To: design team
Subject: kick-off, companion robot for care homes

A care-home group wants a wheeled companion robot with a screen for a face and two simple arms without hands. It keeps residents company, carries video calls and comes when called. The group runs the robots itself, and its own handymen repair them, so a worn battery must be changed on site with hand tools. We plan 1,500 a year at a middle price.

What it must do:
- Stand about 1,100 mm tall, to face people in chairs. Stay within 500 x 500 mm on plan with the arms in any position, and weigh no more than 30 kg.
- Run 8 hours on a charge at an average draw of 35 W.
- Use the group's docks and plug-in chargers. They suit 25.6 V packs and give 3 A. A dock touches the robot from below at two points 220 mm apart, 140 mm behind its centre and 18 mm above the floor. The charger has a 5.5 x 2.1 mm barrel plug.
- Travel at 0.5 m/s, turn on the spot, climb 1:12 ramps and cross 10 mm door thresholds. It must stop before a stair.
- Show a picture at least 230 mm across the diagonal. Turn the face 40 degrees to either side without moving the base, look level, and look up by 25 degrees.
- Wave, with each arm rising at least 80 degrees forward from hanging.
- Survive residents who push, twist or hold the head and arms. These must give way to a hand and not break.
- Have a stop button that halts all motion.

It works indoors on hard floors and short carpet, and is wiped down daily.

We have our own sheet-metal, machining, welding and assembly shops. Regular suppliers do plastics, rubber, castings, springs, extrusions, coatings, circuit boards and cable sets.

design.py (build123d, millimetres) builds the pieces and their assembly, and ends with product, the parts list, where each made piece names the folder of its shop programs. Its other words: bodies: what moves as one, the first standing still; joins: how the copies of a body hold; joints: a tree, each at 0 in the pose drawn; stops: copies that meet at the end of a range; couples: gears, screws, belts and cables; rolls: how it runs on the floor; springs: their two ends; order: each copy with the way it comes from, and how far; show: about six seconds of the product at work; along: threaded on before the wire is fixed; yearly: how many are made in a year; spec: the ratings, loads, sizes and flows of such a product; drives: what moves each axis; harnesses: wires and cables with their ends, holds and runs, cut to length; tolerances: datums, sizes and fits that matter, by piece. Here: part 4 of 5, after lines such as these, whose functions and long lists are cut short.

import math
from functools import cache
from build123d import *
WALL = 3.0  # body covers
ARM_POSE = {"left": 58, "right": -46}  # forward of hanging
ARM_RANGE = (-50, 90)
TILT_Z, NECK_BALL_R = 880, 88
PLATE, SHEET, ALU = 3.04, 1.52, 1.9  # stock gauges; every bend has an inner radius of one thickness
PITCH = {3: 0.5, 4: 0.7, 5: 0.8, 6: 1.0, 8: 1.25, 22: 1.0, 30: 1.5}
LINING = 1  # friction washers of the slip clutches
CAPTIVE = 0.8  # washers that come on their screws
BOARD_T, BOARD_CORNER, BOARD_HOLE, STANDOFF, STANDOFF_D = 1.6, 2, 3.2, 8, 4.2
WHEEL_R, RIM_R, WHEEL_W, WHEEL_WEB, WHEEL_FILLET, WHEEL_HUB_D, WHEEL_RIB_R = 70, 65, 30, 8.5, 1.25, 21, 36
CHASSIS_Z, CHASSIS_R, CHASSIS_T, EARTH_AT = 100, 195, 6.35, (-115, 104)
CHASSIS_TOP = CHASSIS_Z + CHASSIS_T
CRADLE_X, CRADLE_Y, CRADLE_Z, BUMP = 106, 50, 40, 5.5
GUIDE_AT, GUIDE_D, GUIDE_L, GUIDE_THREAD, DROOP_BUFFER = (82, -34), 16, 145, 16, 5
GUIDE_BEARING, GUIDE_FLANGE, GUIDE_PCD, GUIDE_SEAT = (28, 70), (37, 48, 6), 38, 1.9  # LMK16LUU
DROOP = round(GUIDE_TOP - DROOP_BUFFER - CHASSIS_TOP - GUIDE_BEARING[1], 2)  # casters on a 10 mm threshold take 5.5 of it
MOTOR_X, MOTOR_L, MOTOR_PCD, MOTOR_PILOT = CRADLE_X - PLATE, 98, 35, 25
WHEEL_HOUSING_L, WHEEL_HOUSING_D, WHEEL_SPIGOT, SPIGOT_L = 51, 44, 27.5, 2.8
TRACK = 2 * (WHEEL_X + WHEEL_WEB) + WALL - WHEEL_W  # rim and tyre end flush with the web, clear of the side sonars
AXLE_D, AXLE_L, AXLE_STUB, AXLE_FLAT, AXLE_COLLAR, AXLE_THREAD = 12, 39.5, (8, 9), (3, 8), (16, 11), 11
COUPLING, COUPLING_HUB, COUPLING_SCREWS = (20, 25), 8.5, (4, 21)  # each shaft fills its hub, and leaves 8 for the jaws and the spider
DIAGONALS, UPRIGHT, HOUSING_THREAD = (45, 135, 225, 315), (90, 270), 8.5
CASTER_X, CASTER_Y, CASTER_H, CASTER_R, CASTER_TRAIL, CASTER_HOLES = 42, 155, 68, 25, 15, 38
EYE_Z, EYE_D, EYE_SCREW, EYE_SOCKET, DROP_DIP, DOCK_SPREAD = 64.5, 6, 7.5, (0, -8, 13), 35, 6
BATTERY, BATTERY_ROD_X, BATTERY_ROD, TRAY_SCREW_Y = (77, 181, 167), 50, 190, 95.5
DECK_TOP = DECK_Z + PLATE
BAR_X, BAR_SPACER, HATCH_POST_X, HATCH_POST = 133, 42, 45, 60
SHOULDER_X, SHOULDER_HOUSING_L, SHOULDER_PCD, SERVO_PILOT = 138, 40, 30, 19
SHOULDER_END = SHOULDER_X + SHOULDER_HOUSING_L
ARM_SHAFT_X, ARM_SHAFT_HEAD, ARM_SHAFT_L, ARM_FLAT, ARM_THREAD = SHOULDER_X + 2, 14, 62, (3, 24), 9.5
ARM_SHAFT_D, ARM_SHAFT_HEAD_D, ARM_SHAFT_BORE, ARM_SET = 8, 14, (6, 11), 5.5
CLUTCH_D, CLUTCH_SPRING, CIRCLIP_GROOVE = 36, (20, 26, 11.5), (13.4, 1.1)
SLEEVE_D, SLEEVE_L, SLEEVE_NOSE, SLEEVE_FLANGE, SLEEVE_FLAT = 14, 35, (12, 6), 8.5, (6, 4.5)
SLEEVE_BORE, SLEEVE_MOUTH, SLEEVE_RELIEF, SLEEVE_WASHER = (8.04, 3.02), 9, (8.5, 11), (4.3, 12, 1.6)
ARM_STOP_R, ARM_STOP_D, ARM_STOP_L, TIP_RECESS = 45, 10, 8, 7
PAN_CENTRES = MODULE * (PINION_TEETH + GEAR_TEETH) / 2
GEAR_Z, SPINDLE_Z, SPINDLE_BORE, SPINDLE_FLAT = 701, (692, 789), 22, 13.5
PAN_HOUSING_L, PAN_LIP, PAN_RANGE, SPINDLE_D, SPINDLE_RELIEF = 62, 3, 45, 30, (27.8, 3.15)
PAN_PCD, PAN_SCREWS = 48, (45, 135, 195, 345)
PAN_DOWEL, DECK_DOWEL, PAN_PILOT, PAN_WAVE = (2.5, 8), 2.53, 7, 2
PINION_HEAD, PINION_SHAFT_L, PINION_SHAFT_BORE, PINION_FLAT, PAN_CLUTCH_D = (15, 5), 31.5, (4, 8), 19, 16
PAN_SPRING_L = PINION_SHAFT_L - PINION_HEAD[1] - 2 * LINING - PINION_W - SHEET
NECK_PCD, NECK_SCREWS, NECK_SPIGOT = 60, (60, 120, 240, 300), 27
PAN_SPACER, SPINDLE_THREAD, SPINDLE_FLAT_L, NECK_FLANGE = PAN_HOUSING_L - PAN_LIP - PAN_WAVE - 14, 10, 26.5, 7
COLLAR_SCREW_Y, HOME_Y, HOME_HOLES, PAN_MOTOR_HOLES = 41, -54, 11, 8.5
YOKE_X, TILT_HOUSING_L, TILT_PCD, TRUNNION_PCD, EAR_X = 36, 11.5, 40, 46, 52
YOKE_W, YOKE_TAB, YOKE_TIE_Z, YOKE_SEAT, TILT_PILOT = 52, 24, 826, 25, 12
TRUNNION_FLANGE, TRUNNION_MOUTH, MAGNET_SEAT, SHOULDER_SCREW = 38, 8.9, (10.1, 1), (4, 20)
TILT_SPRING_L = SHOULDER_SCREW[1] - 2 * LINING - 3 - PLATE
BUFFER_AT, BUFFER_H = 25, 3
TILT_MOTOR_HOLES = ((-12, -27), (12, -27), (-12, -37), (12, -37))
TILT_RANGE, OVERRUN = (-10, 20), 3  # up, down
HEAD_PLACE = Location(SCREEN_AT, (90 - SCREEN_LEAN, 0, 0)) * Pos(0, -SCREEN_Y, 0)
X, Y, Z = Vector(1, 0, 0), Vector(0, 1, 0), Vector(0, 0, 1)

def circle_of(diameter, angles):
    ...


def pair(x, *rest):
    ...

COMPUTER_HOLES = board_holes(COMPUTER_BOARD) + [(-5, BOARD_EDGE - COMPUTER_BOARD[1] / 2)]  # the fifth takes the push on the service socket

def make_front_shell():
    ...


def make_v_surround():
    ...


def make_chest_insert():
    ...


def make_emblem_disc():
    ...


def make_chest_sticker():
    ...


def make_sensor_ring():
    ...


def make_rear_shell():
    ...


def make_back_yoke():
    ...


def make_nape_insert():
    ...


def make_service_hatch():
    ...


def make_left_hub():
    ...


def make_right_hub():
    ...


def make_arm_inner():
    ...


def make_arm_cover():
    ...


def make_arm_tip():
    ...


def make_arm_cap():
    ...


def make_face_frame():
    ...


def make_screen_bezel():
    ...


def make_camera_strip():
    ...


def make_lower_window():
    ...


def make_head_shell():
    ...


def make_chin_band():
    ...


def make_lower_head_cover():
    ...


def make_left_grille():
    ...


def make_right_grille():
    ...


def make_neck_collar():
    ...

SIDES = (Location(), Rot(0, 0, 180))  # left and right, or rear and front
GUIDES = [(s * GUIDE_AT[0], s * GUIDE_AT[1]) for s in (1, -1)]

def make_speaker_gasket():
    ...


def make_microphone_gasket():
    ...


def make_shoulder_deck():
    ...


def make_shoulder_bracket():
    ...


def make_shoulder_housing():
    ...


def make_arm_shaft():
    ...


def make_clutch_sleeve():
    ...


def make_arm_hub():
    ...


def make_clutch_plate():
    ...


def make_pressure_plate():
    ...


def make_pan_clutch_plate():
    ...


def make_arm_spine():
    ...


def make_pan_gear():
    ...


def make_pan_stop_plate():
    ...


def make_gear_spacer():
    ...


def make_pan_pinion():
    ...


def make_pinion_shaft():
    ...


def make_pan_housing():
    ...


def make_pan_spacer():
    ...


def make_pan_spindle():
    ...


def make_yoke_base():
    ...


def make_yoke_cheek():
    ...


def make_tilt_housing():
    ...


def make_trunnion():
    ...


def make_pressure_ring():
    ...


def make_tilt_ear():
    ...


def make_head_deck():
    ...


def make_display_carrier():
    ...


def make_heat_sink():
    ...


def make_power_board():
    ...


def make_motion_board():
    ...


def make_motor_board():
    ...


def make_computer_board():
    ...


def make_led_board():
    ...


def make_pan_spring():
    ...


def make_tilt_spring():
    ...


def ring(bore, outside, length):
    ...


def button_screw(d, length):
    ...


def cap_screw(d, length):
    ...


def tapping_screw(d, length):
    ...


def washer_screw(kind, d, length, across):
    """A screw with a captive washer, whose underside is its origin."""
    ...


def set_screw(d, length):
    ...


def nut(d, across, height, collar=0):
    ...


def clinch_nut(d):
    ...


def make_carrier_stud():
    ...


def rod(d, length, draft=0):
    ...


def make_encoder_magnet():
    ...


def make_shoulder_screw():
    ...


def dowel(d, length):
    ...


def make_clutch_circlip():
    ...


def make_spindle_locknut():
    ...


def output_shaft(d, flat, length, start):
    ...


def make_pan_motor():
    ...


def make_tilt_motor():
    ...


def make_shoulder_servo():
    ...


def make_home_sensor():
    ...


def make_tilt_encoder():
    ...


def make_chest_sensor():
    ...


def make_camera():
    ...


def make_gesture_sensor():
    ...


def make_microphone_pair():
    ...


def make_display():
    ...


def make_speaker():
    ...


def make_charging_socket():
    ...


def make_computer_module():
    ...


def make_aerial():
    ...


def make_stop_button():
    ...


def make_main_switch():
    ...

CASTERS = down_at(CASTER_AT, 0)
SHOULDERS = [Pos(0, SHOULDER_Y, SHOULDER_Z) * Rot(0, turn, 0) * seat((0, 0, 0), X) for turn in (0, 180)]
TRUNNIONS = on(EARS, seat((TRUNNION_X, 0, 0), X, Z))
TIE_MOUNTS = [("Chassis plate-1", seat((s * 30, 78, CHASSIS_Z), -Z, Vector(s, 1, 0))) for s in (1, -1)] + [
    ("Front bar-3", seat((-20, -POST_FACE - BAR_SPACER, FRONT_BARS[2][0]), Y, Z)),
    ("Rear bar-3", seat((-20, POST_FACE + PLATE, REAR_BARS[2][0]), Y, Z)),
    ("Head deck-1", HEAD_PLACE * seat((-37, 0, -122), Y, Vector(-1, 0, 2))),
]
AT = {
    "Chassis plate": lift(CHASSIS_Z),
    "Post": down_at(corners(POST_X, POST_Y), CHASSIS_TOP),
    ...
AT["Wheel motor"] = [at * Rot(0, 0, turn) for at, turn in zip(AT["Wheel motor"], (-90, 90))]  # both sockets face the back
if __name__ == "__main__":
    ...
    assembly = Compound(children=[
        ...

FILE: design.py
        *[at * button_screw(5, 30) for at in AT["Board deck screw"]],  # Board deck screw
        *[at * ring(3, STANDOFF_D, STANDOFF) for at in AT["Board standoff"]],  # Board standoff
        *[at * button_screw(3, 6) for at in AT["Board screw"]],  # Board screw
        *[at * make_power_board() for at in AT["Power board"]],  # Power board
        *[at * make_motion_board() for at in AT["Motion board"]],  # Motion board
        *[at * make_motor_board() for at in AT["Motor board"]],  # Motor board
        *[at * make_shoulder_bracket() for at in AT["Shoulder bracket"]],  # Shoulder bracket
        *[at * button_screw(5, 30) for at in AT["Shoulder bracket screw"]],  # Shoulder bracket screw
        *[at * make_shoulder_servo() for at in AT["Shoulder servo"]],  # Shoulder servo
        *[at * output_shaft(6, 2.5, 15, 4) for at in AT["Servo shaft"]],  # Servo shaft
        *[at * button_screw(3, 6) for at in AT["Servo screw"]],  # Servo screw
        *[at * make_arm_shaft() for at in AT["Arm shaft"]],  # Arm shaft
        *[at * set_screw(4, 5) for at in AT["Arm set screw, thread lock"]],  # Arm set screw, thread lock
        *[at * make_shoulder_housing() for at in AT["Shoulder housing"]],  # Shoulder housing
        *[at * button_screw(3, 8) for at in AT["Shoulder housing screw, thread lock"]],  # Shoulder housing screw, thread lock
        *[at * ring(12.6, 22, 7) for at in AT["Shoulder bearing outer"]],  # Shoulder bearing outer
        *[at * ring(8, 12.5, 7) for at in AT["Shoulder bearing inner"]],  # Shoulder bearing inner
        *[at * ring(8.1, 11, 10) for at in AT["Shoulder bearing spacer"]],  # Shoulder bearing spacer

        *[at * make_shoulder_deck() for at in AT["Shoulder deck"]],  # Shoulder deck
        *[at * make_pan_housing() for at in AT["Pan housing"]],  # Pan housing
        *[at * dowel(*PAN_DOWEL) for at in AT["Pan dowel"]],  # Pan dowel
        *[at * ring(36, 41.5, PAN_WAVE) for at in AT["Pan wave spring"]],  # Pan wave spring
        *[at * cap_screw(3, 10) for at in AT["Pan housing screw"]],  # Pan housing screw
        *[at * ring(33.9, 42, 7) for at in AT["Pan bearing outer"]],  # Pan bearing outer
        *[at * ring(30, 33.8, 7) for at in AT["Pan bearing inner"]],  # Pan bearing inner
        *[at * make_pan_spacer() for at in AT["Pan spacer"]],  # Pan spacer
        *[at * make_pan_spindle() for at in AT["Pan spindle"]],  # Pan spindle
        *[at * make_pan_gear() for at in AT["Pan gear"]],  # Pan gear
        *[at * make_gear_spacer() for at in AT["Gear spacer"]],  # Gear spacer
        *[at * make_pan_stop_plate() for at in AT["Pan stop plate"]],  # Pan stop plate
        *[at * ring(3.2, 7, 0.5) for at in AT["Gear washer"]],  # Gear washer
        *[at * button_screw(3, 6) for at in AT["Gear screw, nylon patch"]],  # Gear screw, nylon patch
        *[at * ring(5.3, ARM_STOP_D, ARM_STOP_L) for at in AT["Pan stop post"]],  # Pan stop post
        *[at * cap_screw(5, 20) for at in AT["Pan stop screw"]],  # Pan stop screw
        *[at * nut(5, 8, 4.7, 1.5) for at in AT["Pan stop nut"]],  # Pan stop nut
        *[at * make_spindle_locknut() for at in AT["Spindle locknut, thread lock"]],  # Spindle locknut, thread lock
        *[at * make_pan_motor() for at in AT["Pan motor"]],  # Pan motor
        *[at * output_shaft(4, 1.5, 12, 4) for at in AT["Pan motor shaft"]],  # Pan motor shaft
        *[at * button_screw(3, 8) for at in AT["Pan motor screw"]],  # Pan motor screw
        *[at * make_pan_pinion() for at in AT["Pan pinion"]],  # Pan pinion
        *[at * make_pinion_shaft() for at in AT["Pinion shaft"]],  # Pinion shaft
        *[at * set_screw(3, 6) for at in AT["Pinion set screw, thread lock"]],  # Pinion set screw, thread lock
        *[at * ring(8.2, PAN_CLUTCH_D, LINING) for at in AT["Pan friction washer"]],  # Pan friction washer
        *[at * make_pan_clutch_plate() for at in AT["Pan clutch plate"]],  # Pan clutch plate
        *[at * make_pan_spring() for at in AT["Pan clutch spring"]],  # Pan clutch spring
        *[at * ring(5.3, 15, 1.2) for at in AT["Pan clutch washer"]],  # Pan clutch washer
        *[at * nut(5, 8, 4.7, 1.5) for at in AT["Pan clutch nut"]],  # Pan clutch nut
        *[at * make_home_sensor() for at in AT["Home sensor"]],  # Home sensor
        *[at * button_screw(3, 6) for at in AT["Home sensor screw"]],  # Home sensor screw
        *[at * make_yoke_base() for at in AT["Yoke base"]],  # Yoke base
        *[at * make_yoke_cheek() for at in AT["Yoke cheek"]],  # Yoke cheek
        *[at * cap_screw(4, 10) for at in AT["Neck screw, thread lock"]],  # Neck screw, thread lock
        *[at * make_neck_collar() for at in AT["Neck collar"]],  # Neck collar
        *[at * button_screw(3, 6) for at in AT["Collar screw"]],  # Collar screw
        *[at * make_tilt_housing() for at in AT["Tilt housing"]],  # Tilt housing
        *[at * button_screw(3, 16) for at in AT["Tilt housing screw"]],  # Tilt housing screw
        *[at * ring(23.9, 32, 7) for at in AT["Tilt bearing outer"]],  # Tilt bearing outer
        *[at * ring(20, 23.8, 7) for at in AT["Tilt bearing inner"]],  # Tilt bearing inner
        *[at * make_tilt_motor() for at in AT["Tilt motor"]],  # Tilt motor
        *[at * output_shaft(8, 3, 20, 4) for at in AT["Tilt motor shaft"]],  # Tilt motor shaft
        *[at * make_tilt_encoder() for at in AT["Tilt encoder"]],  # Tilt encoder
        *[at * button_screw(3, 8) for at in AT["Tilt motor screw, thread lock"]],  # Tilt motor screw, thread lock
        *[at * make_encoder_magnet() for at in AT["Encoder magnet"]],  # Encoder magnet
        *[at * make_trunnion() for at in AT["Trunnion"]],  # Trunnion
        *[at * set_screw(3, 8) for at in AT["Trunnion set screw, thread lock"]],  # Trunnion set screw, thread lock
        *[at * ring(23.5, TRUNNION_PCD - 4.5, LINING) for at in AT["Tilt friction washer"]],  # Tilt friction washer
        *[at * make_pressure_ring() for at in AT["Pressure ring"]],  # Pressure ring
        *[at * make_tilt_spring() for at in AT["Tilt clutch spring"]],  # Tilt clutch spring
        *[at * make_shoulder_screw() for at in AT["Trunnion screw, thread lock"]],  # Trunnion screw, thread lock
        *[at * make_tilt_ear() for at in AT["Tilt ear"]],  # Tilt ear
        *[at * button_screw(3, 6) for at in AT["Ear screw, thread lock"]],  # Ear screw, thread lock
        *[at * rod(10, BUFFER_H, -15) for at in AT["Tilt buffer"]],  # Tilt buffer
        *[at * make_head_deck() for at in AT["Head deck"]],  # Head deck
        *[at * clinch_nut(3) for at in AT["Deck nut"]],  # Deck nut
        *[at * make_speaker() for at in AT["Speaker"]],  # Speaker
        *[at * button_screw(3, 8) for at in AT["Speaker screw"]],  # Speaker screw
        *[at * make_speaker_gasket() for at in AT["Speaker gasket"]],  # Speaker gasket
        *[at * rod(10, 5, -15) for at in AT["Board rest"]],  # Board rest
        *[at * make_computer_board() for at in AT["Computer board"]],  # Computer board
        *[at * make_computer_module() for at in AT["Computer module"]],  # Computer module
        *[at * make_heat_sink() for at in AT["Heat sink"]],  # Heat sink
        *[at * make_aerial() for at in AT["Aerial"]],  # Aerial
        *[at * make_display_carrier() for at in AT["Display carrier"]],  # Display carrier
        *[at * make_carrier_stud() for at in AT["Carrier stud"]],  # Carrier stud
        *[at * nut(3, 5.5, 2.4, 1.6) for at in AT["Carrier nut"]],  # Carrier nut
        *[at * make_display() for at in AT["Display"]],  # Display
        *[at * make_camera() for at in AT["Camera"]],  # Camera
        *[at * make_gesture_sensor() for at in AT["Gesture sensor"]],  # Gesture sensor
        *[at * clinch_nut(3) for at in AT["Face sensor nut"]],  # Face sensor nut
        *[at * button_screw(3, 6) for at in AT["Face sensor screw"]],  # Face sensor screw
        *[at * make_microphone_pair() for at in AT["Microphone pair"]],  # Microphone pair
        *[at * make_microphone_gasket() for at in AT["Microphone gasket"]],  # Microphone gasket
        *[at * make_face_frame() for at in AT["Face frame"]],  # Face frame
        *[at * make_screen_bezel() for at in AT["Screen bezel"]],  # Screen bezel
        *[at * tapping_screw(2.9, 9.5) for at in AT["Face screw"]],  # Face screw
        *[at * make_camera_strip() for at in AT["Camera strip"]],  # Camera strip
        *[at * make_lower_window() for at in AT["Lower window"]],  # Lower window
        *[at * make_lower_head_cover() for at in AT["Lower head cover"]],  # Lower head cover
        *[at * button_screw(3, 8) for at in AT["Lower cover screw"]],  # Lower cover screw
        *[at * make_chin_band() for at in AT["Chin band"]],  # Chin band
        *[at * make_left_grille() for at in AT["Left grille"]],  # Left grille
        *[at * make_right_grille() for at in AT["Right grille"]],  # Right grille
        *[at * make_head_shell() for at in AT["Head shell"]],  # Head shell
        *[at * button_screw(3, 10) for at in AT["Head shell screw"]],  # Head shell screw
        *[at * make_front_shell() for at in AT["Front shell"]],  # Front shell
        *[at * make_v_surround() for at in AT["V surround"]],  # V surround
        *[at * make_chest_insert() for at in AT["Chest insert"]],  # Chest insert
        *[at * make_emblem_disc() for at in AT["Emblem disc"]],  # Emblem disc
        *[at * make_chest_sticker() for at in AT["Chest sticker"]],  # Chest sticker
        *[at * make_sensor_ring() for at in AT["Sensor ring"]],  # Sensor ring
        *[at * make_chest_sensor() for at in AT["Chest sensor"]],  # Chest sensor
        *[at * make_led_board() for at in AT["LED board"]],  # LED board
        *[at * tapping_screw(2.9, 9.5) for at in AT["Chest screw"]],  # Chest screw
        *[at * washer_screw(tapping_screw, 3.5, 13, 11) for at in AT["Front cover screw"]],  # Front cover screw
        *[at * make_rear_shell() for at in AT["Rear shell"]],  # Rear shell
        *[at * make_back_yoke() for at in AT["Back yoke"]],  # Back yoke
        *[at * make_nape_insert() for at in AT["Nape insert"]],  # Nape insert
        *[at * make_stop_button() for at in AT["Stop button"]],  # Stop button
        *[at * nut(22, 26, 4) for at in AT["Stop button nut"]],  # Stop button nut
        *[at * make_main_switch() for at in AT["Main switch"]],  # Main switch
        *[at * make_charging_socket() for at in AT["Charging socket"]],  # Charging socket
        *[at * nut(8, 13, 4) for at in AT["Charging socket nut"]],  # Charging socket nut
        *[at * washer_screw(button_screw, 3, 8, 9) for at in AT["Rear cover screw"]],  # Rear cover screw
        *[at * make_service_hatch() for at in AT["Service hatch"]],  # Service hatch
        *[at * washer_screw(button_screw, 3, 8, 9) for at in AT["Hatch screw"]],  # Hatch screw
        *[at * make_left_hub() for at in AT["Left hub"]],  # Left hub
        *[at * make_right_hub() for at in AT["Right hub"]],  # Right hub
        *[at * button_screw(4, 10) for at in AT["Hub screw, nylon patch"]],  # Hub screw, nylon patch
        *[at * make_clutch_sleeve() for at in AT["Clutch sleeve"]],  # Clutch sleeve
        *[at * ring(SLEEVE_D + 0.2, CLUTCH_D, LINING) for at in AT["Friction washer"]],  # Friction washer
        *[at * make_arm_hub() for at in AT["Arm hub"]],  # Arm hub
        *[at * button_screw(3, 6) for at in AT["Arm hub screw, thread lock"]],  # Arm hub screw, thread lock
        *[at * ring(*CLUTCH_SPRING) for at in AT["Clutch spring"]],  # Clutch spring
        *[at * make_pressure_plate() for at in AT["Pressure plate"]],  # Pressure plate
        *[at * make_clutch_plate() for at in AT["Clutch plate"]],  # Clutch plate
        *[at * make_clutch_circlip() for at in AT["Clutch circlip"]],  # Clutch circlip
        *[at * ring(*SLEEVE_WASHER) for at in AT["Arm shaft washer"]],  # Arm shaft washer
        *[at * button_screw(4, 20) for at in AT["Arm shaft screw, thread lock"]],  # Arm shaft screw, thread lock
        *[at * make_arm_spine() for at in AT["Arm spine"]],  # Arm spine
        *[at * ring(5.3, ARM_STOP_D, ARM_STOP_L) for at in AT["Arm stop spacer"]],  # Arm stop spacer
        *[at * cap_screw(5, 20) for at in AT["Arm stop screw"]],  # Arm stop screw
        *[at * nut(5, 8, 4.7, 1.5) for at in AT["Arm stop nut"]],  # Arm stop nut
        *[at * make_arm_inner() for at in AT["Arm inner"]],  # Arm inner
        *[at * make_arm_cover() for at in AT["Arm cover"]],  # Arm cover
        *[at * make_arm_tip() for at in AT["Arm tip"]],  # Arm tip
        *[at * tapping_screw(2.9, 9.5) for at in AT["Arm tip screw"]],  # Arm tip screw
        *[at * tapping_screw(2.9, 13) for at in AT["Arm screw"]],  # Arm screw
        *[at * tapping_screw(2.9, 9.5) for at in AT["Arm end screw"]],  # Arm end screw
        *[at * make_arm_cap() for at in AT["Arm cap"]],  # Arm cap
    ])


# ---------------------------------------------------------------- pieces


def unit(name, grams, finish, **more):
    return {"bought": name, "grams": grams, "finish": finish, **more}


def female(points, d, start, end):
    return [{"male": False, "d": d, "pitch": PITCH[d], "from": [x, y, start], "to": [x, y, end]} for x, y in points]


def male(d, start, end):
    return [{"male": True, "d": d, "pitch": PITCH[d], "from": [0, 0, start], "to": [0, 0, end]}]


WHEEL_DRIVE = "brushed DC gear motor 24 V 30 W 3000 rpm, geared 30:1 in steel, with Hall encoder and suppression"
PAN_DRIVE = "brushed DC gear motor 12 V 3 W 4500 rpm, geared 100:1, with Hall encoder and suppression"
TILT_DRIVE = "brushed DC worm gear motor 12 V 6 W, geared 600:1 to 10 rpm, 2 N m rated, 4 N m stall, self-locking, with suppression"
SERVO = "serial bus servo 12 V, metal gears 250:1, 0.8 N m rated, 2.4 N m stall, magnetic angle encoder"
CASTER = "swivel castor, 50 mm polyurethane wheel, 68 high, offset 15, plate 50 x 50"
PAN_BEARING = "ball bearing 6806-2Z, 30 x 42 x 7"
EYE_THREAD = [{"male": False, "d": 3, "pitch": PITCH[3], "from": [0, -WALL, EYE_SCREW], "to": [0, -WALL - 6.5, EYE_SCREW]}]
COVER_SCREW = "socket button screw M3 x 8 with captive 9 mm washer"
STOP = "emergency stop button 22 mm, latching, normally closed, 3 A"

# A wave spring is drawn as one ring of its set height, and foam at its free thickness
PIECES = {
    "Chassis plate": {"folder": "chassis_plate", "material": "mild steel S235", "finish": "zinc steel", "threads": female(pair(BATTERY_ROD_X, 0), 5, 0, CHASSIS_T)},
    "Post": {"folder": "post", "material": "aluminium 6063-T6", "finish": "aluminium"},
    "Post foot screw, thread lock": {"bought": "ISO7380 M5x20"},
    "Post screw": {"bought": "ISO7380 M5x16"},
    "Earth screw": {"bought": "ISO7380 M4x6"},
    "Grommet": unit("rubber grommet for a 20 mm hole in 6.35 mm plate, bore 16", 2, "black rubber", material="rubber"),
    "Tie mount": unit("self-adhesive cable tie mount 12.5 x 12.5", 0.3, "white plastic", material="PA6"),
    "Drive cradle": {"folder": "drive_cradle", "material": "steel DC01", "finish": "zinc steel"},
    "Guide shaft": unit("linear shaft 16 g6 x 145, hardened and ground, both ends tapped M8", 216, "steel",
                        threads=female([(0, 0)], 8, 0, GUIDE_THREAD) + female([(0, 0)], 8, GUIDE_L, GUIDE_L - GUIDE_THREAD)),
    "Guide screw, thread lock": {"bought": "ISO4762 M8x16"},
    "Linear bearing": unit("flanged linear ball bearing LMK16LUU, 16 x 28 x 70, sealed", 170, "steel"),
    "Linear bearing screw, thread lock": {"bought": "ISO4762 M4x10"},
    "Wheel spring": {"folder": "wheel_spring", "material": "spring steel", "finish": "steel"},
    "Droop washer": unit("large washer ISO 7093 M8", 6, "zinc steel"),
    "Droop buffer": unit("rubber buffer ring 15.5 x 26 x 5", 2, "black rubber", material="rubber"),
    "Bump pad": {"bought": "FOOT 10x2.5"},
    "Wheel motor": unit(WHEEL_DRIVE, 640, "steel", threads=female(circle_of(MOTOR_PCD, DIAGONALS), 4, 0, -8)),
    "Wheel motor shaft": unit(WHEEL_DRIVE, 8, "steel"),
    "Wheel axle": {"folder": "wheel_axle", "material": "free-cutting steel 11SMnPb30", "finish": "blackened steel"},
    "Wheel coupling": unit("jaw coupling 20 x 25 with polyurethane spider, bores 8, 5 N m", 18, "aluminium",
                           threads=[{"male": False, "d": 4, "pitch": PITCH[4], "from": [0, COUPLING[0] / 2, z], "to": [0, AXLE_FLAT[0], z]} for z in COUPLING_SCREWS]),
    "Axle set screw, thread lock": {"bought": "ISO4026 M4x6"},
    "Wheel housing": {"folder": "wheel_housing", "material": "aluminium 6061-T6", "finish": "aluminium"},
    "Wheel bearing outer": {"bought": "BEARING 6001"},
    "Wheel bearing inner": {"bought": "BEARING 6001"},
    "Bearing cap": {"folder": "bearing_cap", "material": "steel DC01", "finish": "zinc steel"},
    "Wheel motor screw, thread lock": {"bought": "ISO4762 M4x60"},
    "Wheel key": unit("parallel key DIN 6885 A 4 x 4 x 10", 1.2, "steel"),
    "Wheel hub": {"folder": "wheel_hub", "material": "free-cutting steel 11SMnPb30", "finish": "blackened steel"},
    "Wheel": {"folder": "wheel", "material": "PA6-GF30", "finish": "black plastic"},
    "Tyre": {"folder": "tyre", "material": "TPU", "finish": "dark grey plastic"},
    "Wheel washer": unit("large washer ISO 7093 M5", 1.5, "zinc steel"),
    "Wheel screw, thread lock": {"bought": "ISO7380 M5x10"},
    "Caster bracket": {"folder": "caster_bracket", "material": "steel DC01", "finish": "zinc steel"},
    "Caster bracket screw, thread lock": {"bought": "ISO7380 M5x8"},
    "Caster plate": unit(CASTER, 45, "zinc steel"),
    "Caster fork": unit(CASTER, 65, "zinc steel"),
    "Caster wheel": unit(CASTER, 45, "grey plastic"),
    "Caster screw": {"bought": "ISO7380 M5x12"},
    "Caster nut": {"bought": "ISO7040 M5"},
    "Base ring": {"folder": "base_ring", "material": "PC-ABS", "finish": "#18181a plastic"},
    "Base ring screw, nylon patch": {"bought": "ISO7380 M4x8"},
    "Sonar": unit("ultrasonic range sensor 40 kHz, I2C, 5 V 15 mA", 10, "dark grey plastic"),
    "Dock receiver": unit("infrared dock beacon receiver, I2C, 5 V 3 mA", 4, "black plastic", threads=EYE_THREAD),
    "Drop sensor": unit("infrared time-of-flight drop sensor, 100 readings a second, I2C, 5 V 20 mA", 4, "black plastic", threads=EYE_THREAD),
    "Base sensor screw": {"bought": "TAPPING 2.9x9.5"},
    "Eye screw": {"bought": "ISO7380 M3x8"},
    "Charging contact": {"folder": "charging_contact", "material": "brass C360", "finish": "nickel"},
    "Contact nut": {"bought": "ISO4032 M4"},
    "Cover bracket": {"folder": "cover_bracket", "material": "steel DC01", "finish": "zinc steel"},
    "Rear bracket": {"folder": "rear_bracket", "material": "steel DC01", "finish": "zinc steel"},
    "Cover bracket screw": {"bought": "ISO7380 M5x8"},
    "Battery tray": {"folder": "battery_tray", "material": "steel DC01", "finish": "zinc steel"},
    "Tray screw": {"bought": "ISO4762 M5x8"},
    "Battery": unit("LiFePO4 battery pack 25.6 V 12 Ah with protection, balancing and thermistor", 3000, "blue plastic"),
    "Battery rod": {"bought": "ROD M5x190"},
    "Foam pad": {"folder": "foam_pad", "material": "foam", "finish": "black rubber"},
    "Battery strap": {"folder": "battery_strap", "material": "steel DC01", "finish": "zinc steel"},
    "Battery nut": {"bought": "ISO4032 M5"},
    "Post nut": unit("serrated flange nut DIN 6923 M5", 1.8, "zinc steel", threads=female([(0, 0)], 5, 0, 5)),
    "Front bar": {"folder": "front_bar", "material": "steel DC01", "finish": "zinc steel"},
    "Rear bar": {"folder": "rear_bar", "material": "steel DC01", "finish": "zinc steel"},
    "Bar screw": {"bought": "ISO7380 M5x30"},
    "Bar spacer": unit("aluminium spacer 5.3 x 12 x 42", 8, "aluminium"),
    "Long bar screw": {"bought": "ISO4762 M5x75"},
    "Middle bar screw": {"bought": "ISO7380 M5x35"},
    "Hatch post": unit("hexagon spacer M3 x 60, male and female", 13, "brass", threads=female([(0, 0)], 3, HATCH_POST, HATCH_POST - 9) + male(3, 0, -6)),
    "Board deck": {"folder": "board_deck", "material": "steel DC01", "finish": "zinc steel"},
    "Board deck washer": {"bought": "ISO7089 M5"},
    "Board deck screw": {"bought": "ISO7380 M5x30"},
    "Board standoff": {"bought": "STANDOFF M3x8"},
    "Board screw": {"bought": "ISO7380 M3x6"},
    "Power board": {"folder": "power_board", "material": "FR4", "finish": "green plastic"},
    "Motion board": {"folder": "motion_board", "material": "FR4", "finish": "green plastic"},
    "Motor board": {"folder": "motor_board", "material": "FR4", "finish": "green plastic"},
    "Shoulder bracket": {"folder": "shoulder_bracket", "material": "steel DC01", "finish": "zinc steel"},
    "Shoulder bracket screw": {"bought": "ISO7380 M5x30"},
    "Shoulder servo": unit(SERVO, 85, "black plastic"),
    "Servo shaft": unit(SERVO, 3.6, "steel"),
    "Servo screw": {"bought": "ISO7380 M3x6"},
    "Arm shaft": {"folder": "arm_shaft", "material": "alloy steel 42CrMo4", "finish": "blackened steel"},
    "Arm set screw, thread lock": {"bought": "ISO4026 M4x5"},
    "Shoulder housing": {"folder": "shoulder_housing", "material": "aluminium 6061-T6", "finish": "aluminium"},
    "Shoulder housing screw, thread lock": {"bought": "ISO7380 M3x8"},
    "Shoulder bearing outer": {"bought": "BEARING 608"},
    "Shoulder bearing inner": {"bought": "BEARING 608"},
    "Shoulder bearing spacer": unit("bearing spacer 8 x 11 x 10", 3.4, "steel"),
    "Shoulder deck": {"folder": "shoulder_deck", "material": "steel DC01", "finish": "zinc steel"},
    "Pan housing": {"folder": "pan_housing", "material": "aluminium 6061-T6", "finish": "aluminium"},
    "Pan dowel": {"bought": "ISO2338 2.5x8"},
    "Pan wave spring": unit("wave spring washer 36 x 41.5 for a 42 mm bearing, free height 4, 60 N at 2", 1.5, "blackened steel", material="spring steel"),
    "Pan housing screw": {"bought": "ISO4762 M3x10"},
    "Pan bearing outer": unit(PAN_BEARING, 16, "steel"),
    "Pan bearing inner": unit(PAN_BEARING, 9, "steel"),
    "Pan spacer": {"folder": "pan_spacer", "material": "aluminium 6061-T6", "finish": "aluminium"},
    "Pan spindle": {"folder": "pan_spindle", "material": "aluminium 6061-T6", "finish": "aluminium"},
    "Pan gear": {"folder": "pan_gear", "material": "acetal (POM)", "finish": "white plastic"},
    "Gear spacer": {"folder": "gear_spacer", "material": "aluminium 6061-T6", "finish": "aluminium"},
    "Pan stop plate": {"folder": "pan_stop_plate", "material": "steel DC01", "finish": "zinc steel"},
    "Gear washer": {"bought": "ISO7089 M3"},
    "Gear screw, nylon patch": {"bought": "ISO7380 M3x6"},
    "Pan stop post": unit("steel spacer 5.3 x 10 x 8", 3.5, "zinc steel"),
    "Pan stop screw": {"bought": "ISO4762 M5x20"},
    "Pan stop nut": {"bought": "ISO7040 M5"},
    "Spindle locknut, thread lock": unit("shaft locknut KM6, M30 x 1.5", 43, "steel", threads=female([(0, 0)], 30, 0, 7)),
    "Pan motor": unit(PAN_DRIVE, 105, "steel", threads=female(pair(PAN_MOTOR_HOLES, 0), 3, 0, -6)),
    "Pan motor shaft": unit(PAN_DRIVE, 1.5, "steel"),
    "Pan motor screw": {"bought": "ISO7380 M3x8"},
    "Pan pinion": {"folder": "pan_pinion", "material": "brass C360", "finish": "brass"},
    "Pinion shaft": {"folder": "pinion_shaft", "material": "free-cutting steel 11SMnPb30", "finish": "blackened steel"},
    "Pinion set screw, thread lock": {"bought": "ISO4026 M3x6"},
    "Pan friction washer": unit("fibre friction washer 8.2 x 16 x 1", 0.2, "brown plastic"),
    "Pan clutch plate": {"folder": "pan_clutch_plate", "material": "stainless steel 304", "finish": "stainless steel"},
    "Pan clutch spring": {"folder": "pan_spring", "material": "spring steel", "finish": "steel"},
    "Pan clutch washer": unit("large washer ISO 7093 M5", 1.5, "zinc steel"),
    "Pan clutch nut": {"bought": "ISO7040 M5"},
    "Home sensor": unit("reflective optical home sensor 5 V 15 mA", 3, "black plastic"),
    "Home sensor screw": {"bought": "ISO7380 M3x6"},
    "Yoke base": {"folder": "yoke_base", "material": "steel DC01", "finish": "zinc steel"},
    "Yoke cheek": {"folder": "yoke_cheek", "material": "steel DC01", "finish": "zinc steel"},
    "Neck screw, thread lock": {"bought": "ISO4762 M4x10"},
    "Neck collar": {"folder": "neck_collar", "material": "ABS", "finish": "#0c0c0e plastic"},
    "Collar screw": {"bought": "ISO7380 M3x6"},
    "Tilt housing": {"folder": "tilt_housing", "material": "aluminium 6061-T6", "finish": "aluminium"},
    "Tilt housing screw": {"bought": "ISO7380 M3x16"},
    "Tilt bearing outer": {"bought": "BEARING 6804"},
    "Tilt bearing inner": {"bought": "BEARING 6804"},
    "Tilt motor": unit(TILT_DRIVE, 185, "steel", threads=female(TILT_MOTOR_HOLES, 3, 0, -6)),
    "Tilt motor shaft": unit(TILT_DRIVE, 4.5, "steel"),
    "Tilt encoder": unit("magnetic absolute angle encoder, 12 bit, analogue output, 3.3 V", 8, "black plastic", threads=female(TILT_MOTOR_HOLES[:2], 3, 0, -6)),
    "Tilt motor screw, thread lock": {"bought": "ISO7380 M3x8"},
    "Encoder magnet": unit("disc magnet 10 x 2, NdFeB N35, magnetised across its diameter", 1.2, "steel"),
    "Trunnion": {"folder": "trunnion", "material": "aluminium 6061-T6", "finish": "aluminium"},
    "Trunnion set screw, thread lock": {"bought": "ISO4026 M3x8"},
    "Tilt friction washer": unit("fibre friction washer 23.5 x 41.5 x 1", 1, "brown plastic"),
    "Pressure ring": {"folder": "pressure_ring", "material": "steel DC01", "finish": "zinc steel"},
    "Tilt clutch spring": {"folder": "tilt_spring", "material": "spring steel", "finish": "steel"},
    "Trunnion screw, thread lock": unit("socket shoulder screw 4 x 20, thread M3 x 4", 3, "blackened steel", threads=male(3, -SHOULDER_SCREW[1], -SHOULDER_SCREW[1] - 4)),
    "Tilt ear": {"folder": "tilt_ear", "material": "steel DC01", "finish": "zinc steel"},
    "Ear screw, thread lock": {"bought": "ISO7380 M3x6"},
    "Tilt buffer": {"bought": "FOOT 10x3"},
    "Head deck": {"folder": "head_deck", "material": "aluminium 5052-H32", "finish": "aluminium"},
    "Deck nut": {"bought": "CLINCH M3"},
    "Speaker": unit("loudspeaker in a closed box 66 x 45 x 16 with rubber-bushed ears, 4 ohm, 5 W", 55, "black plastic"),
    "Speaker gasket": {"folder": "speaker_gasket", "material": "foam", "finish": "black rubber"},
    "Speaker screw": {"bought": "ISO7380 M3x8"},
    "Board rest": {"bought": "FOOT 10x5"},
    "Computer board": {"folder": "computer_board", "material": "FR4", "finish": "green plastic"},
    "Computer module": unit("Android core module, quad core, 2 GB, 8 GB, Wi-Fi, 5 V 5 W", 16, "steel"),
    "Heat sink": {"folder": "heat_sink", "material": "aluminium 6063-T6", "finish": "aluminium"},
    "Aerial": unit("Wi-Fi antenna for mounting on metal, self-adhesive, with U.FL lead", 3, "black plastic"),
    "Display carrier": {"folder": "display_carrier", "material": "aluminium 5052-H32", "finish": "aluminium"},
    "Carrier stud": {"bought": "STUD M3x10"},
    "Carrier nut": {"bought": "ISO10511 M3"},
    "Display": unit("10.1 inch touch display 1280 x 800, eDP and USB, 12 V 4 W", 340, "#a4aef2 plastic"),
    "Camera": unit("USB camera 2 megapixels with light sensor, 5 V 1 W", 14, "grey plastic"),
    "Gesture sensor": unit("infrared proximity and gesture sensor, I2C, 3.3 V", 6, "grey plastic"),
    "Face sensor nut": {"bought": "CLINCH M3"},
    "Face sensor screw": {"bought": "ISO7380 M3x6"},
    "Microphone pair": unit("board with two PDM microphones, 3.3 V", 3, "grey plastic"),
    "Microphone gasket": {"folder": "microphone_gasket", "material": "foam", "finish": "black rubber"},
    "Face frame": {"folder": "face_frame", "material": "PC-ABS", "finish": "#1c1c1e plastic"},
    "Screen bezel": {"folder": "screen_bezel", "material": "ABS", "finish": "#3a3c40 plastic"},
    "Face screw": {"bought": "TAPPING 2.9x9.5"},
    "Camera strip": {"folder": "camera_strip", "material": "acrylic", "finish": "#2c2c2e plastic"},
    "Lower window": {"folder": "lower_window", "material": "acrylic", "finish": "#2c2c2e plastic"},
    "Lower head cover": {"folder": "lower_head_cover", "material": "ABS", "finish": "#0c0c0e plastic"},
    "Lower cover screw": {"bought": "ISO7380 M3x8"},
    "Chin band": {"folder": "chin_band", "material": "ABS", "finish": "white plastic"},
    "Left grille": {"folder": "left_grille", "material": "ABS", "finish": "#2a2a2c plastic"},
    "Right grille": {"folder": "right_grille", "material": "ABS", "finish": "#2a2a2c plastic"},
    "Head shell": {"folder": "head_shell", "material": "ABS", "finish": "white plastic"},
    "Head shell screw": {"bought": "ISO7380 M3x10"},
    "Front shell": {"folder": "front_shell", "material": "ABS", "finish": "white plastic"},
    "V surround": {"folder": "v_surround", "material": "ABS", "finish": "#2a2a2c plastic"},
    "Chest insert": {"folder": "chest_insert", "material": "ABS", "finish": "#0c0c0e plastic"},
    "Emblem disc": {"folder": "emblem_disc", "material": "PC", "finish": "#1c1c26 plastic"},
    "Chest sticker": {"folder": "chest_sticker", "material": "PVC", "finish": "#10a4e4 plastic"},
    "Sensor ring": {"folder": "sensor_ring", "material": "ABS", "finish": "#0c0c0e plastic"},
    "Chest sensor": unit("time-of-flight range sensor, 8 x 8 zones over 60 degrees, 3 m, UART, 5 V 60 mA", 5, "dark grey plastic"),
    "LED board": {"folder": "led_board", "material": "FR4", "finish": "green plastic"},
    "Chest screw": {"bought": "TAPPING 2.9x9.5"},
    "Front cover screw": unit("pan-head tapping screw for plastics 3.5 x 13 with captive 11 mm washer", 1.6, "zinc steel",
                              threads=[{"male": True, "d": 3.5, "pitch": -1.3, "from": [0, 0, 0], "to": [0, 0, CAPTIVE - 13]}]),
    "Rear shell": {"folder": "rear_shell", "material": "ABS", "finish": "white plastic"},
    "Back yoke": {"folder": "back_yoke", "material": "ABS", "finish": "#2a2a2c plastic"},
    "Nape insert": {"folder": "nape_insert", "material": "ABS", "finish": "#0c0c0e plastic"},
    "Stop button": unit(STOP, 35, "red plastic", threads=male(22, -1, -14)),
    "Stop button nut": unit(STOP, 4, "black plastic", threads=female([(0, 0)], 22, 0, 4)),
    "Main switch": unit("snap-in rocker switch 21 x 15, on-off-on, 30 V DC 10 A, 4.8 mm tabs", 5, "black plastic"),
    "Charging socket": {"bought": "JACK 5.5x2.1"},
    "Charging socket nut": {"bought": "ISO4035 M8x1"},
    "Rear cover screw": unit(COVER_SCREW, 0.9, "blackened steel", threads=male(3, 0, CAPTIVE - 8)),
    "Service hatch": {"folder": "service_hatch", "material": "ABS", "finish": "white plastic"},
    "Hatch screw": unit(COVER_SCREW, 0.9, "blackened steel", threads=male(3, 0, CAPTIVE - 8)),
    "Left hub": {"folder": "left_hub", "material": "ABS", "finish": "#0c0c0e plastic"},
    "Right hub": {"folder": "right_hub", "material": "ABS", "finish": "#0c0c0e plastic"},
    "Hub screw, nylon patch": {"bought": "ISO7380 M4x10"},
    "Clutch sleeve": {"folder": "clutch_sleeve", "material": "free-cutting steel 11SMnPb30", "finish": "blackened steel"},
    "Friction washer": unit("fibre friction washer 14.2 x 36 x 1", 1, "brown plastic"),
    "Arm hub": {"folder": "arm_hub", "material": "brass C360", "finish": "brass"},
    "Arm hub screw, thread lock": {"bought": "ISO7380 M3x6"},
    "Clutch spring": unit("multi-turn wave spring 20 x 26, free height 20, 160 N at 11.5", 6, "blackened steel", material="spring steel"),
    "Pressure plate": {"folder": "pressure_plate", "material": "steel DC01", "finish": "zinc steel"},
    "Clutch plate": {"folder": "clutch_plate", "material": "stainless steel 304", "finish": "stainless steel"},
    "Clutch circlip": unit("circlip DIN 471 14 x 1", 0.6, "blackened steel", material="spring steel", flexible=True),
    "Arm shaft washer": unit("heavy washer DIN 7349 M4", 1.2, "zinc steel"),
    "Arm shaft screw, thread lock": {"bought": "ISO7380 M4x20"},
    "Arm spine": {"folder": "arm_spine", "material": "aluminium 6061-T6", "finish": "aluminium"},
    "Arm stop spacer": unit("steel spacer 5.3 x 10 x 8", 3.5, "zinc steel"),
    "Arm stop screw": {"bought": "ISO4762 M5x20"},
    "Arm stop nut": {"bought": "ISO7040 M5"},
    "Arm inner": {"folder": "arm_inner", "material": "ABS", "finish": "#2a2a2c plastic"},
    "Arm cover": {"folder": "arm_cover", "material": "ABS", "finish": "white plastic"},
    "Arm tip": {"folder": "arm_tip", "material": "ABS", "finish": "#2a2a2c plastic"},
    "Arm tip screw": {"bought": "TAPPING 2.9x9.5"},
    "Arm screw": {"bought": "TAPPING 2.9x13"},
    "Arm end screw": {"bought": "TAPPING 2.9x9.5"},
    "Arm cap": {"folder": "arm_cap", "material": "ABS", "finish": "white plastic"},
}


def nth(name, *numbers):
    return [f"{name}-{k}" for k in numbers]


def each(*names):
    return [copy for name in names for copy in nth(name, *range(1, len(AT[name]) + 1))]


def side(k, *names):
    """The first (k = 1) or second half of the copies of each name."""
    return [copy for name in names for copy in each(name)[(k - 1) * len(AT[name]) // 2:k * len(AT[name]) // 2]]


def place(copy):
    name, _, number = copy.rpartition("-")
    return AT[name][int(number) - 1]


def point(at, *local):
    return [round(v, 2) for v in (at * Pos(*local)).position]


def way(at, local=Z):
    return [round(v, 5) + 0 for v in (at * Pos(local)).position - at.position]


# ---------------------------------------------------------------- bodies, joints and drives

HANDS, ENDS = {1: "left", 2: "right"}, {1: "rear", 2: "front"}
BODIES = {
    "frame": ["Chassis plate-1"],
    "drive cradle": each("Drive cradle", "Guide shaft", "Guide screw, thread lock", "Droop washer", "Droop buffer",
                         "Wheel motor", "Wheel housing", "Wheel bearing outer", "Bearing cap", "Wheel motor screw, thread lock"),
    "pan pinion": each("Pan motor shaft", "Pinion shaft", "Pan pinion", "Pinion set screw, thread lock", "Pan friction washer", "Pan clutch plate",
                       "Pan clutch spring", "Pan clutch washer", "Pan clutch nut"),
    "neck": each("Pan spindle", "Pan gear", "Spindle locknut, thread lock", "Pan spacer", "Pan bearing inner", "Yoke base", "Yoke cheek",
                 "Neck screw, thread lock", "Neck collar", "Collar screw", "Tilt housing", "Tilt housing screw", "Tilt bearing outer",
                 "Tilt motor", "Tilt encoder", "Tilt motor screw, thread lock", "Gear spacer", "Pan stop plate", "Gear washer", "Gear screw, nylon patch"),
    "head": each("Head deck", "Tilt bearing inner", "Tilt motor shaft", "Encoder magnet", "Trunnion", "Trunnion screw, thread lock",
                 "Trunnion set screw, thread lock", "Tilt friction washer", "Pressure ring", "Tilt clutch spring", "Tilt ear",
                 "Ear screw, thread lock", "Tilt buffer", "Deck nut", "Speaker", "Speaker screw", "Board rest", "Computer board", "Computer module", "Heat sink",
                 "Aerial", "Display carrier", "Carrier stud", "Carrier nut", "Display", "Camera", "Gesture sensor", "Face sensor nut",
                 "Face sensor screw", "Microphone pair", "Face frame", "Screen bezel", "Face screw", "Camera strip", "Lower window",
                 "Lower head cover", "Lower cover screw", "Chin band", "Left grille", "Right grille", "Head shell", "Head shell screw",
                 "Speaker gasket", "Microphone gasket")
    + each("Board standoff")[-len(COMPUTER_HOLES):] + each("Board screw")[-len(COMPUTER_HOLES):] + each("Foam pad")[1:] + ["Tie mount-5"],
}


def hinge(name, base, moves, at, axis, **more):
    return {"name": name, "type": "hinge", "on": base, "moves": moves, "at": list(at), "axis": list(axis), **more}


JOINTS = [
    {"name": "suspension", "type": "slide", "on": "frame", "moves": "drive cradle", "at": [*GUIDE_AT, CHASSIS_TOP + GUIDE_BEARING[1] / 2], "axis": list(Z),
     "range": [-DROOP, BUMP]},  # down into a dip, and up over a threshold
    hinge("head pan", "frame", "neck", (0, 0, DECK_TOP + PAN_HOUSING_L / 2), Z, range=[-PAN_RANGE, PAN_RANGE]),
    hinge("pan pinion", "frame", "pan pinion", (0, PAN_CENTRES, DECK_TOP), Z),
    hinge("head tilt", "neck", "head", (0, 0, TILT_Z), X, range=list(TILT_RANGE)),
]
DRIVES = [  # the clutches of head and flippers slip at the peak
    {"joint": "head pan", "by": each("Pan motor", "Pan motor shaft"), "rated": 1, "peak": 2, "speed": 60},
    {"joint": "head tilt", "by": each("Tilt motor", "Tilt motor shaft"), "rated": 2, "peak": 3, "speed": 30},
]
SPRINGS = [{"copy": f"Wheel spring-{k}", "from": ["drive cradle", [x, y, CRADLE_Z + PLATE]], "to": ["frame", [x, y, CHASSIS_Z]]}
           for k, (x, y) in enumerate(GUIDES, 1)]
SPRINGS += [{"copy": copy, "from": [link, point(place(copy))], "to": [link, point(place(copy), 0, 0, length)]}
            for name, link, length in (("Tilt clutch spring", "head", TILT_SPRING_L), ("Pan clutch spring", "pan pinion", PAN_SPRING_L)) for copy in each(name)]
STOPS = [{"joint": "suspension", "at": BUMP, "between": ["Wheel housing-1", "Bump pad-1"]},
         {"joint": "suspension", "at": -DROOP, "between": ["Droop buffer-1", "Linear bearing-1"]}]
CASTER_NAMES = [f"{end} {hand} caster" for end in ENDS.values() for hand in HANDS.values()]
for k, (name, at) in enumerate(zip(CASTER_NAMES, CASTERS), 1):
    BODIES |= {f"{name} fork": [f"Caster fork-{k}"], f"{name} wheel": [f"Caster wheel-{k}"]}
    JOINTS += [hinge(f"{name} swivel", "frame", f"{name} fork", point(at, 0, 0, CASTER_H - 4), Z),
               hinge(f"{name} wheel", f"{name} fork", f"{name} wheel", point(at, 0, CASTER_TRAIL, CASTER_R), X)]
for k, hand in HANDS.items():
    turn, pose = SIDES[k - 1], ARM_POSE[hand]
    BODIES |= {
        f"{hand} wheel": side(k, "Wheel axle", "Wheel motor shaft", "Wheel coupling", "Axle set screw, thread lock", "Wheel bearing inner", "Wheel key",
                              "Wheel hub", "Wheel", "Tyre", "Wheel washer", "Wheel screw, thread lock"),
        f"{hand} arm": side(k, "Arm shaft", "Servo shaft", "Arm set screw, thread lock", "Shoulder bearing inner", "Shoulder bearing spacer", "Clutch sleeve",
                            "Friction washer", "Arm hub", "Arm hub screw, thread lock", "Clutch spring", "Pressure plate", "Clutch plate", "Clutch circlip",
                            "Arm shaft washer", "Arm shaft screw, thread lock", "Arm spine", "Arm stop spacer", "Arm stop screw",
                            "Arm stop nut", "Arm inner", "Arm cover", "Arm tip", "Arm tip screw", "Arm screw", "Arm end screw", "Arm cap"),
    }
    JOINTS += [
        hinge(f"{hand} wheel", "drive cradle", f"{hand} wheel", point(turn, TRACK / 2, 0, WHEEL_R), X),
        hinge(f"{hand} shoulder", "frame", f"{hand} arm", point(SHOULDERS[k - 1], 0, 0, SHOULDER_END), -X, range=[a - pose for a in ARM_RANGE]),
    ]
    DRIVES += [
        {"joint": f"{hand} wheel", "by": side(k, "Wheel motor", "Wheel motor shaft"), "rated": 1.5, "peak": 4, "speed": 410},  # the motion board caps it at 0.5 m/s
        {"joint": f"{hand} shoulder", "by": side(k, "Shoulder servo", "Servo shaft"), "rated": 0.8, "peak": 1, "speed": 60},
    ]


def joined(how, guests, hosts):
    """Shares the guests out evenly among the hosts."""
    return [[guest, hosts[i * len(hosts) // len(guests)], how] for i, guest in enumerate(guests)]


BONDED = (("V surround", "Front shell"), ("Chest insert", "V surround"), ("Emblem disc", "Chest insert"), ("Chest sticker", "Chest insert"),
          ("Sensor ring", "V surround"), ("Back yoke", "Rear shell"), ("Nape insert", "Back yoke"), ("Chin band", "Lower head cover"),
          ("Left grille", "Lower head cover"), ("Right grille", "Lower head cover"), ("Camera strip", "Screen bezel"), ("Lower window", "Screen bezel"),
          ("Display", "Screen bezel"), ("Microphone pair", "Display carrier"), ("Tilt buffer", "Head deck"),
          ("Bump pad", "Chassis plate"), ("Heat sink", "Computer module"), ("Aerial", "Head deck"), ("Board rest", "Head deck"),
          ("Speaker gasket", "Speaker"), ("Microphone gasket", "Microphone pair"))
PRESSED = (("Shoulder bearing outer", "Shoulder housing"), ("Pan dowel", "Pan housing"), ("Tilt bearing outer", "Tilt housing"),
           ("Droop buffer", "Guide shaft"), ("Deck nut", "Head deck"), ("Carrier stud", "Display carrier"), ("Face sensor nut", "Display carrier"))

JOINS = [
    *(join for guest, host in BONDED for join in joined("glue", each(guest), each(host))),
    *(join for guest, host in PRESSED for join in joined("press", each(guest), each(host))),
    *joined("press", each("Board standoff")[:-len(COMPUTER_HOLES)], each("Board deck")),
    *joined("press", each("Board standoff")[-len(COMPUTER_HOLES):], each("Head deck")),
    *joined("glue", each("Foam pad"), each("Battery strap") + 4 * each("Display carrier")),
    *joined("weld", each("Yoke cheek"), each("Yoke base")),
    *joined("overmould", each("Wheel"), each("Wheel hub")),
    *joined("overmould", each("Tyre"), each("Wheel")),
    *joined("snap", each("Arm cap"), each("Arm cover")),
    *joined("glue", each("Tie mount"), [host for host, _ in TIE_MOUNTS]),
    ["Main switch-1", "Rear shell-1", "snap"],
    ["Encoder magnet-1", "Trunnion-2", "glue"],
    ["Computer module-1", "Computer board-1", "solder"],
]

# Seats, journals, pilots and spigots: a point on each, and its fit on the size as drawn.
TIGHT = [-0.02, 0]  # of a pressed bearing's seat
FITS = {
    "Wheel housing": (((0, 0, WHEEL_HOUSING_L - 4), "H7"), ((0, 0, -1), "H7"), ((WHEEL_SPIGOT / 2, 0, -1), "h9")),
    "Wheel axle": (((AXLE_D / 2, 0, AXLE_COLLAR[1] + 4), "h6"), ((AXLE_STUB[0] / 2, 0, 4), "h7")),
    "Wheel hub": (((0, 0, 4), "H7"),),
    "Shoulder housing": (((0, 0, SHOULDER_HOUSING_L - 4), TIGHT), ((0, 0, -1), "H7"), ((11, 0, -1), "h9")),
    "Arm shaft": (((ARM_SHAFT_D / 2, 0, ARM_SHAFT_HEAD + 4), "h6"), ((0, 0, 2), "H8")),
    "Clutch sleeve": (((SLEEVE_D / 2, 0, SLEEVE_FLANGE + 4), "h7"),),
    "Arm hub": (((0, 0, 4), "H7"),),
    "Pan housing": (((0, 0, 4), "H7"),),
    "Pan spindle": (((SPINDLE_D / 2, 0, SPINDLE_FLAT_L + 4), "h6"), ((NECK_SPIGOT / 2, 0, SPINDLE_Z[1] - SPINDLE_Z[0] + 1), "h9")),
    "Pinion shaft": (((ARM_SHAFT_D / 2, 0, PINION_HEAD[1] + 5), "h8"), ((0, 0, 6), "H7")),
    "Pan pinion": (((0, 0, 3), "H7"),),
    "Shoulder deck": (((0, PAN_CENTRES, 1), "H7"),),
    "Yoke cheek": (((0, 0, 1), "H7"),),
    "Tilt housing": (((0, 0, TILT_HOUSING_L - 4), TIGHT), ((0, 0, -1), "H7"), ((YOKE_SEAT / 2, 0, -1), "h7")),
    "Trunnion": (((10, 0, 4), "h6"),),
}
TOLERANCES = {name: {"general": "ISO 2768-fK", "features": [{"at": list(at), "size": size, "ra": 0.8} for at, size in fits]} for name, fits in FITS.items()}
for name in ("Shoulder deck", "Pan housing"):  # both dowels go in at once
    TOLERANCES[name]["features"] += [{"at": [0, s * PAN_PCD / 2, 1], "position": 0.05} for s in (1, -1)]

# ---------------------------------------------------------------- order of assembly

FACE, CROWN = Vector(way(HEAD_PLACE)), Vector(way(HEAD_PLACE, Y))


def first(copies):
    return [{"put": copies}]


def put(copies, source, travel=60):
    return [{"put": copies, "from": list(source), "travel": travel}]


def fit(copies, travel=25, sense=1):
    """Copies that go in along their own z, a step for each direction."""
    ways = {}
    for copy in copies:
        ways.setdefault(tuple(way(place(copy), Z * sense)), []).append(copy)
    return [step for source, same in ways.items() for step in put(same, source, travel)]


def group(name, steps, source, travel):
    return [{"group": name, "steps": steps}, *put([f"@{name}"], source, travel)]


def bearing(name, k):
    return [f"{name} bearing outer-{k}", f"{name} bearing inner-{k}"]


def drive_steps(k):
    hand, out = HANDS[k], Vector(way(SIDES[k - 1], X))
    bearings = first(side(k, "Wheel housing")) + put(bearing("Wheel", 2 * k - 1), out) + put(bearing("Wheel", 2 * k), out)
    wheel = first(side(k, "Wheel hub")) + put(side(k, "Wheel"), out) + [{"put": side(k, "Tyre"), "in_place": "poured"}]
    return (put(side(k, "Wheel coupling"), out) + put(side(k, "Wheel axle"), out) + fit(side(k, "Axle set screw, thread lock"))
            + group(f"{hand} wheel bearings", bearings, out, 70) + fit(side(k, "Bearing cap"))
            + fit(side(k, "Wheel motor screw, thread lock"), 70) + fit(side(k, "Wheel key"), 30) + group(f"{hand} tyred wheel", wheel, out, 60)
            + fit(side(k, "Wheel washer")) + fit(side(k, "Wheel screw, thread lock")))


def motor_steps(k):
    """The motor comes in on a slant, shaft first, and its tail swings down past the other one."""
    turn = SIDES[k - 1]
    swing = {"at": point(turn, MOTOR_X, 0, WHEEL_R + 21), "axis": way(turn, Y), "angle": 28}
    return [put(side(k, "Wheel motor", "Wheel motor shaft"), way(turn * Rot(0, swing["angle"], 0), -X), 130)[0] | {"turn": swing}]


def caster_steps(k):
    casters = [put([f"Caster {part}-{n}" for part in ("plate", "fork", "wheel")], -Z)[0] for n in (2 * k - 1, 2 * k)]
    module = first(side(k, "Caster bracket")) + casters + fit(side(k, "Caster screw"), 80) + fit(side(k, "Caster nut"), 40)
    return group(f"{ENDS[k]} casters", module, -Z, 110) + fit(side(k, "Caster bracket screw, thread lock"), 110)


def shoulder_steps(k):
    hand, out = HANDS[k], Vector(way(SHOULDERS[k - 1]))
    bearings = (first(side(k, "Shoulder housing")) + put(bearing("Shoulder", 2 * k - 1), out) + put(side(k, "Shoulder bearing spacer"), out)
                + put(bearing("Shoulder", 2 * k), out))
    module = (first(side(k, "Shoulder bracket")) + put(side(k, "Shoulder servo", "Servo shaft"), -out, 80)
              + put(side(k, "Arm shaft"), out) + fit(side(k, "Arm set screw, thread lock")) + group(f"{hand} shoulder bearings", bearings, out, 80)
              + fit(side(k, "Shoulder housing screw, thread lock"), 60) + fit(side(k, "Servo screw"), 60))
    return group(f"{hand} shoulder", module, out, 80) + fit(side(k, "Shoulder bracket screw"), 40) + fit(each("Post nut")[12 + 4 * k:16 + 4 * k], 15)


def ear_steps(k):
    out = way(TRUNNIONS[k - 1])
    stack = [f"Tilt friction washer-{2 * k - 1}", f"Trunnion-{k}", f"Tilt friction washer-{2 * k}", f"Pressure ring-{k}"]
    ear = (first(side(k, "Tilt ear")) + [put([c], out)[0] for c in stack] + fit(side(k, "Tilt clutch spring")) + fit(side(k, "Trunnion screw, thread lock"), 30)
           + put(each("Encoder magnet"), X) * (k == 2))
    return group(f"{HANDS[k]} ear", ear, out, 30)


def arm_steps(k):
    """The flipper goes on with its clutch complete; held by hand, it takes the 1 N m of its screw."""
    hand, out = HANDS[k], way(SHOULDERS[k - 1])
    spine = (first(side(k, "Arm spine")) + fit(side(k, "Arm hub", "Arm stop spacer"), sense=-1) + fit(side(k, "Arm hub screw, thread lock", "Arm stop screw"))
             + fit(side(k, "Arm stop nut")))
    stack = [*side(k, "Clutch spring", "Pressure plate"), f"Friction washer-{2 * k}", *side(k, "Clutch plate", "Clutch circlip")]
    flipper = (first(side(k, "Clutch sleeve")) + put([f"Friction washer-{2 * k - 1}"], out) + group(f"{hand} spine", spine, out, 60)
               + [put([c], out)[0] for c in stack] + put(side(k, "Arm tip"), out) + fit(side(k, "Arm tip screw"))
               + fit(side(k, "Arm inner"), sense=-1) + put(side(k, "Arm cover"), out) + fit(side(k, "Arm screw", "Arm end screw")))
    return group(f"{hand} flipper", flipper, out, 60) + [put([c], out)[0] for c in side(k, "Arm shaft washer", "Arm shaft screw, thread lock", "Arm cap")]


RING_STEPS = (first(each("Base ring")) + [put([c], way(place(c), -Y), 16)[0] for c in each("Sonar")] + fit(each("Base sensor screw"), 80)
              + [put([c], way(place(c), -Y), 16)[0] for c in each("Dock receiver", "Drop sensor")]
              + fit(each("Eye screw")) + fit(each("Charging contact"), sense=-1)
              + fit(side(1, "Contact nut"), 90) + fit(side(2, "Contact nut"), 90))
AXLE_STEPS = (first(each("Drive cradle")) + motor_steps(1) + drive_steps(1) + motor_steps(2) + drive_steps(2)
              + fit(each("Guide shaft"), 60) + fit(side(1, "Guide screw, thread lock")) + fit(each("Wheel spring"), 160))
BOARD_STEPS = (first(each("Board deck")) + fit(each("Board standoff")[:-len(COMPUTER_HOLES)], sense=-1) + fit(each("Power board", "Motion board", "Motor board"))
               + fit(each("Board screw")[:-len(COMPUTER_HOLES)]))
PAN_BEARINGS = (first(each("Pan housing")) + put(each("Pan dowel", "Pan wave spring"), -Z, 70) + put(bearing("Pan", 1), -Z, 70)
                + put(each("Pan spacer"), -Z, 70) + put(bearing("Pan", 2), -Z))
PAN_CLUTCH = first(each("Pinion shaft")) + [put([c], -Z)[0] for c in ("Pan friction washer-1", "Pan pinion-1", "Pan friction washer-2",
                                                                      *each("Pan clutch plate", "Pan clutch spring", "Pan clutch washer", "Pan clutch nut"))]
GEAR_STEPS = first(each("Pan stop plate")) + put(each("Pan gear"), -Z) + fit(each("Gear washer")) + fit(each("Gear screw, nylon patch"))
PAN_STEPS = (first(each("Shoulder deck")) + fit(each("Pan stop post")) + fit(each("Pan stop screw")) + fit(each("Pan stop nut"))
             + group("pan bearings", PAN_BEARINGS, Z, 30) + fit(each("Pan housing screw"))
             + put(each("Pan motor", "Pan motor shaft"), Z, 90) + fit(each("Pan motor screw")) + group("pan clutch", PAN_CLUTCH, -Z, 30)
             + put(each("Home sensor"), -Z) + fit(each("Home sensor screw", "Pinion set screw, thread lock")))
YOKE_STEPS = (first(each("Yoke base")) + put(each("Yoke cheek"), Z) + put(each("Pan spindle"), -Z) + fit(each("Neck screw, thread lock"), 140)
              + fit(each("Tilt housing")) + put(bearing("Tilt", 1), X) + put(bearing("Tilt", 2), -X) + fit(each("Tilt housing screw"))
              + put(each("Tilt encoder"), X, 10) + put(each("Tilt motor", "Tilt motor shaft"), -X, 22) + fit(each("Tilt motor screw, thread lock"))
              + ear_steps(1) + ear_steps(2) + fit(each("Trunnion set screw, thread lock")))
CARRIER_STEPS = (first(each("Display carrier")) + put(each("Carrier stud", "Face sensor nut", "Microphone pair") + each("Foam pad")[1:], FACE)
                 + put(each("Camera", "Gesture sensor"), -FACE) + fit(each("Face sensor screw", "Microphone gasket")))
FACE_STEPS = (first(each("Screen bezel")) + put(each("Camera strip", "Lower window"), FACE) + put(each("Face frame"), -FACE) + put(each("Display"), -FACE)
              + group("carrier", CARRIER_STEPS, -FACE, 60) + fit(each("Face screw")))
CHIN_STEPS = (first(each("Lower head cover")) + put(each("Left grille"), -X, 20) + put(each("Right grille"), X, 20)
              + put(each("Chin band"), CROWN, 130))
# The head is built and wired on the bench, on its yoke and spindle, before collar and chin close it.
HEAD_STEPS = (first(each("Head deck")) + fit(each("Deck nut")) + fit(each("Board standoff")[-len(COMPUTER_HOLES):] + each("Tilt buffer", "Board rest"), sense=-1)
              + fit(each("Speaker")) + fit(each("Speaker screw", "Speaker gasket")) + group("face", FACE_STEPS, FACE, 60) + fit(each("Carrier nut"))
              + fit(each("Computer board")) + fit(each("Computer module")) + fit(each("Heat sink", "Aerial") + ["Tie mount-5"])
              + fit(each("Board screw")[-len(COMPUTER_HOLES):])
              + group("yoke", YOKE_STEPS, -Z, 100) + fit(each("Ear screw, thread lock"))
              + put(each("Neck collar"), -Z, 190) + fit(each("Collar screw"))
              + [{"group": "chin", "steps": CHIN_STEPS}, {"put": ["@chin"], "path": [list(CROWN * -60), [0, 0, -220]]}] + fit(each("Lower cover screw"), 130))
FRONT_STEPS = (first(each("Front shell"))
               + [put(each(name), -Y, 220)[0] for name in ("V surround", "Chest insert", "Emblem disc", "Chest sticker", "Sensor ring")]
               + put(each("Chest sensor", "LED board"), Y, 220) + fit(each("Chest screw")))
BACK_STEPS = (first(each("Rear shell")) + [put(each(name), Y, 200)[0] for name in ("Back yoke", "Nape insert", "Stop button", "Main switch", "Charging socket")]
              + put(each("Stop button nut", "Charging socket nut"), -Y))
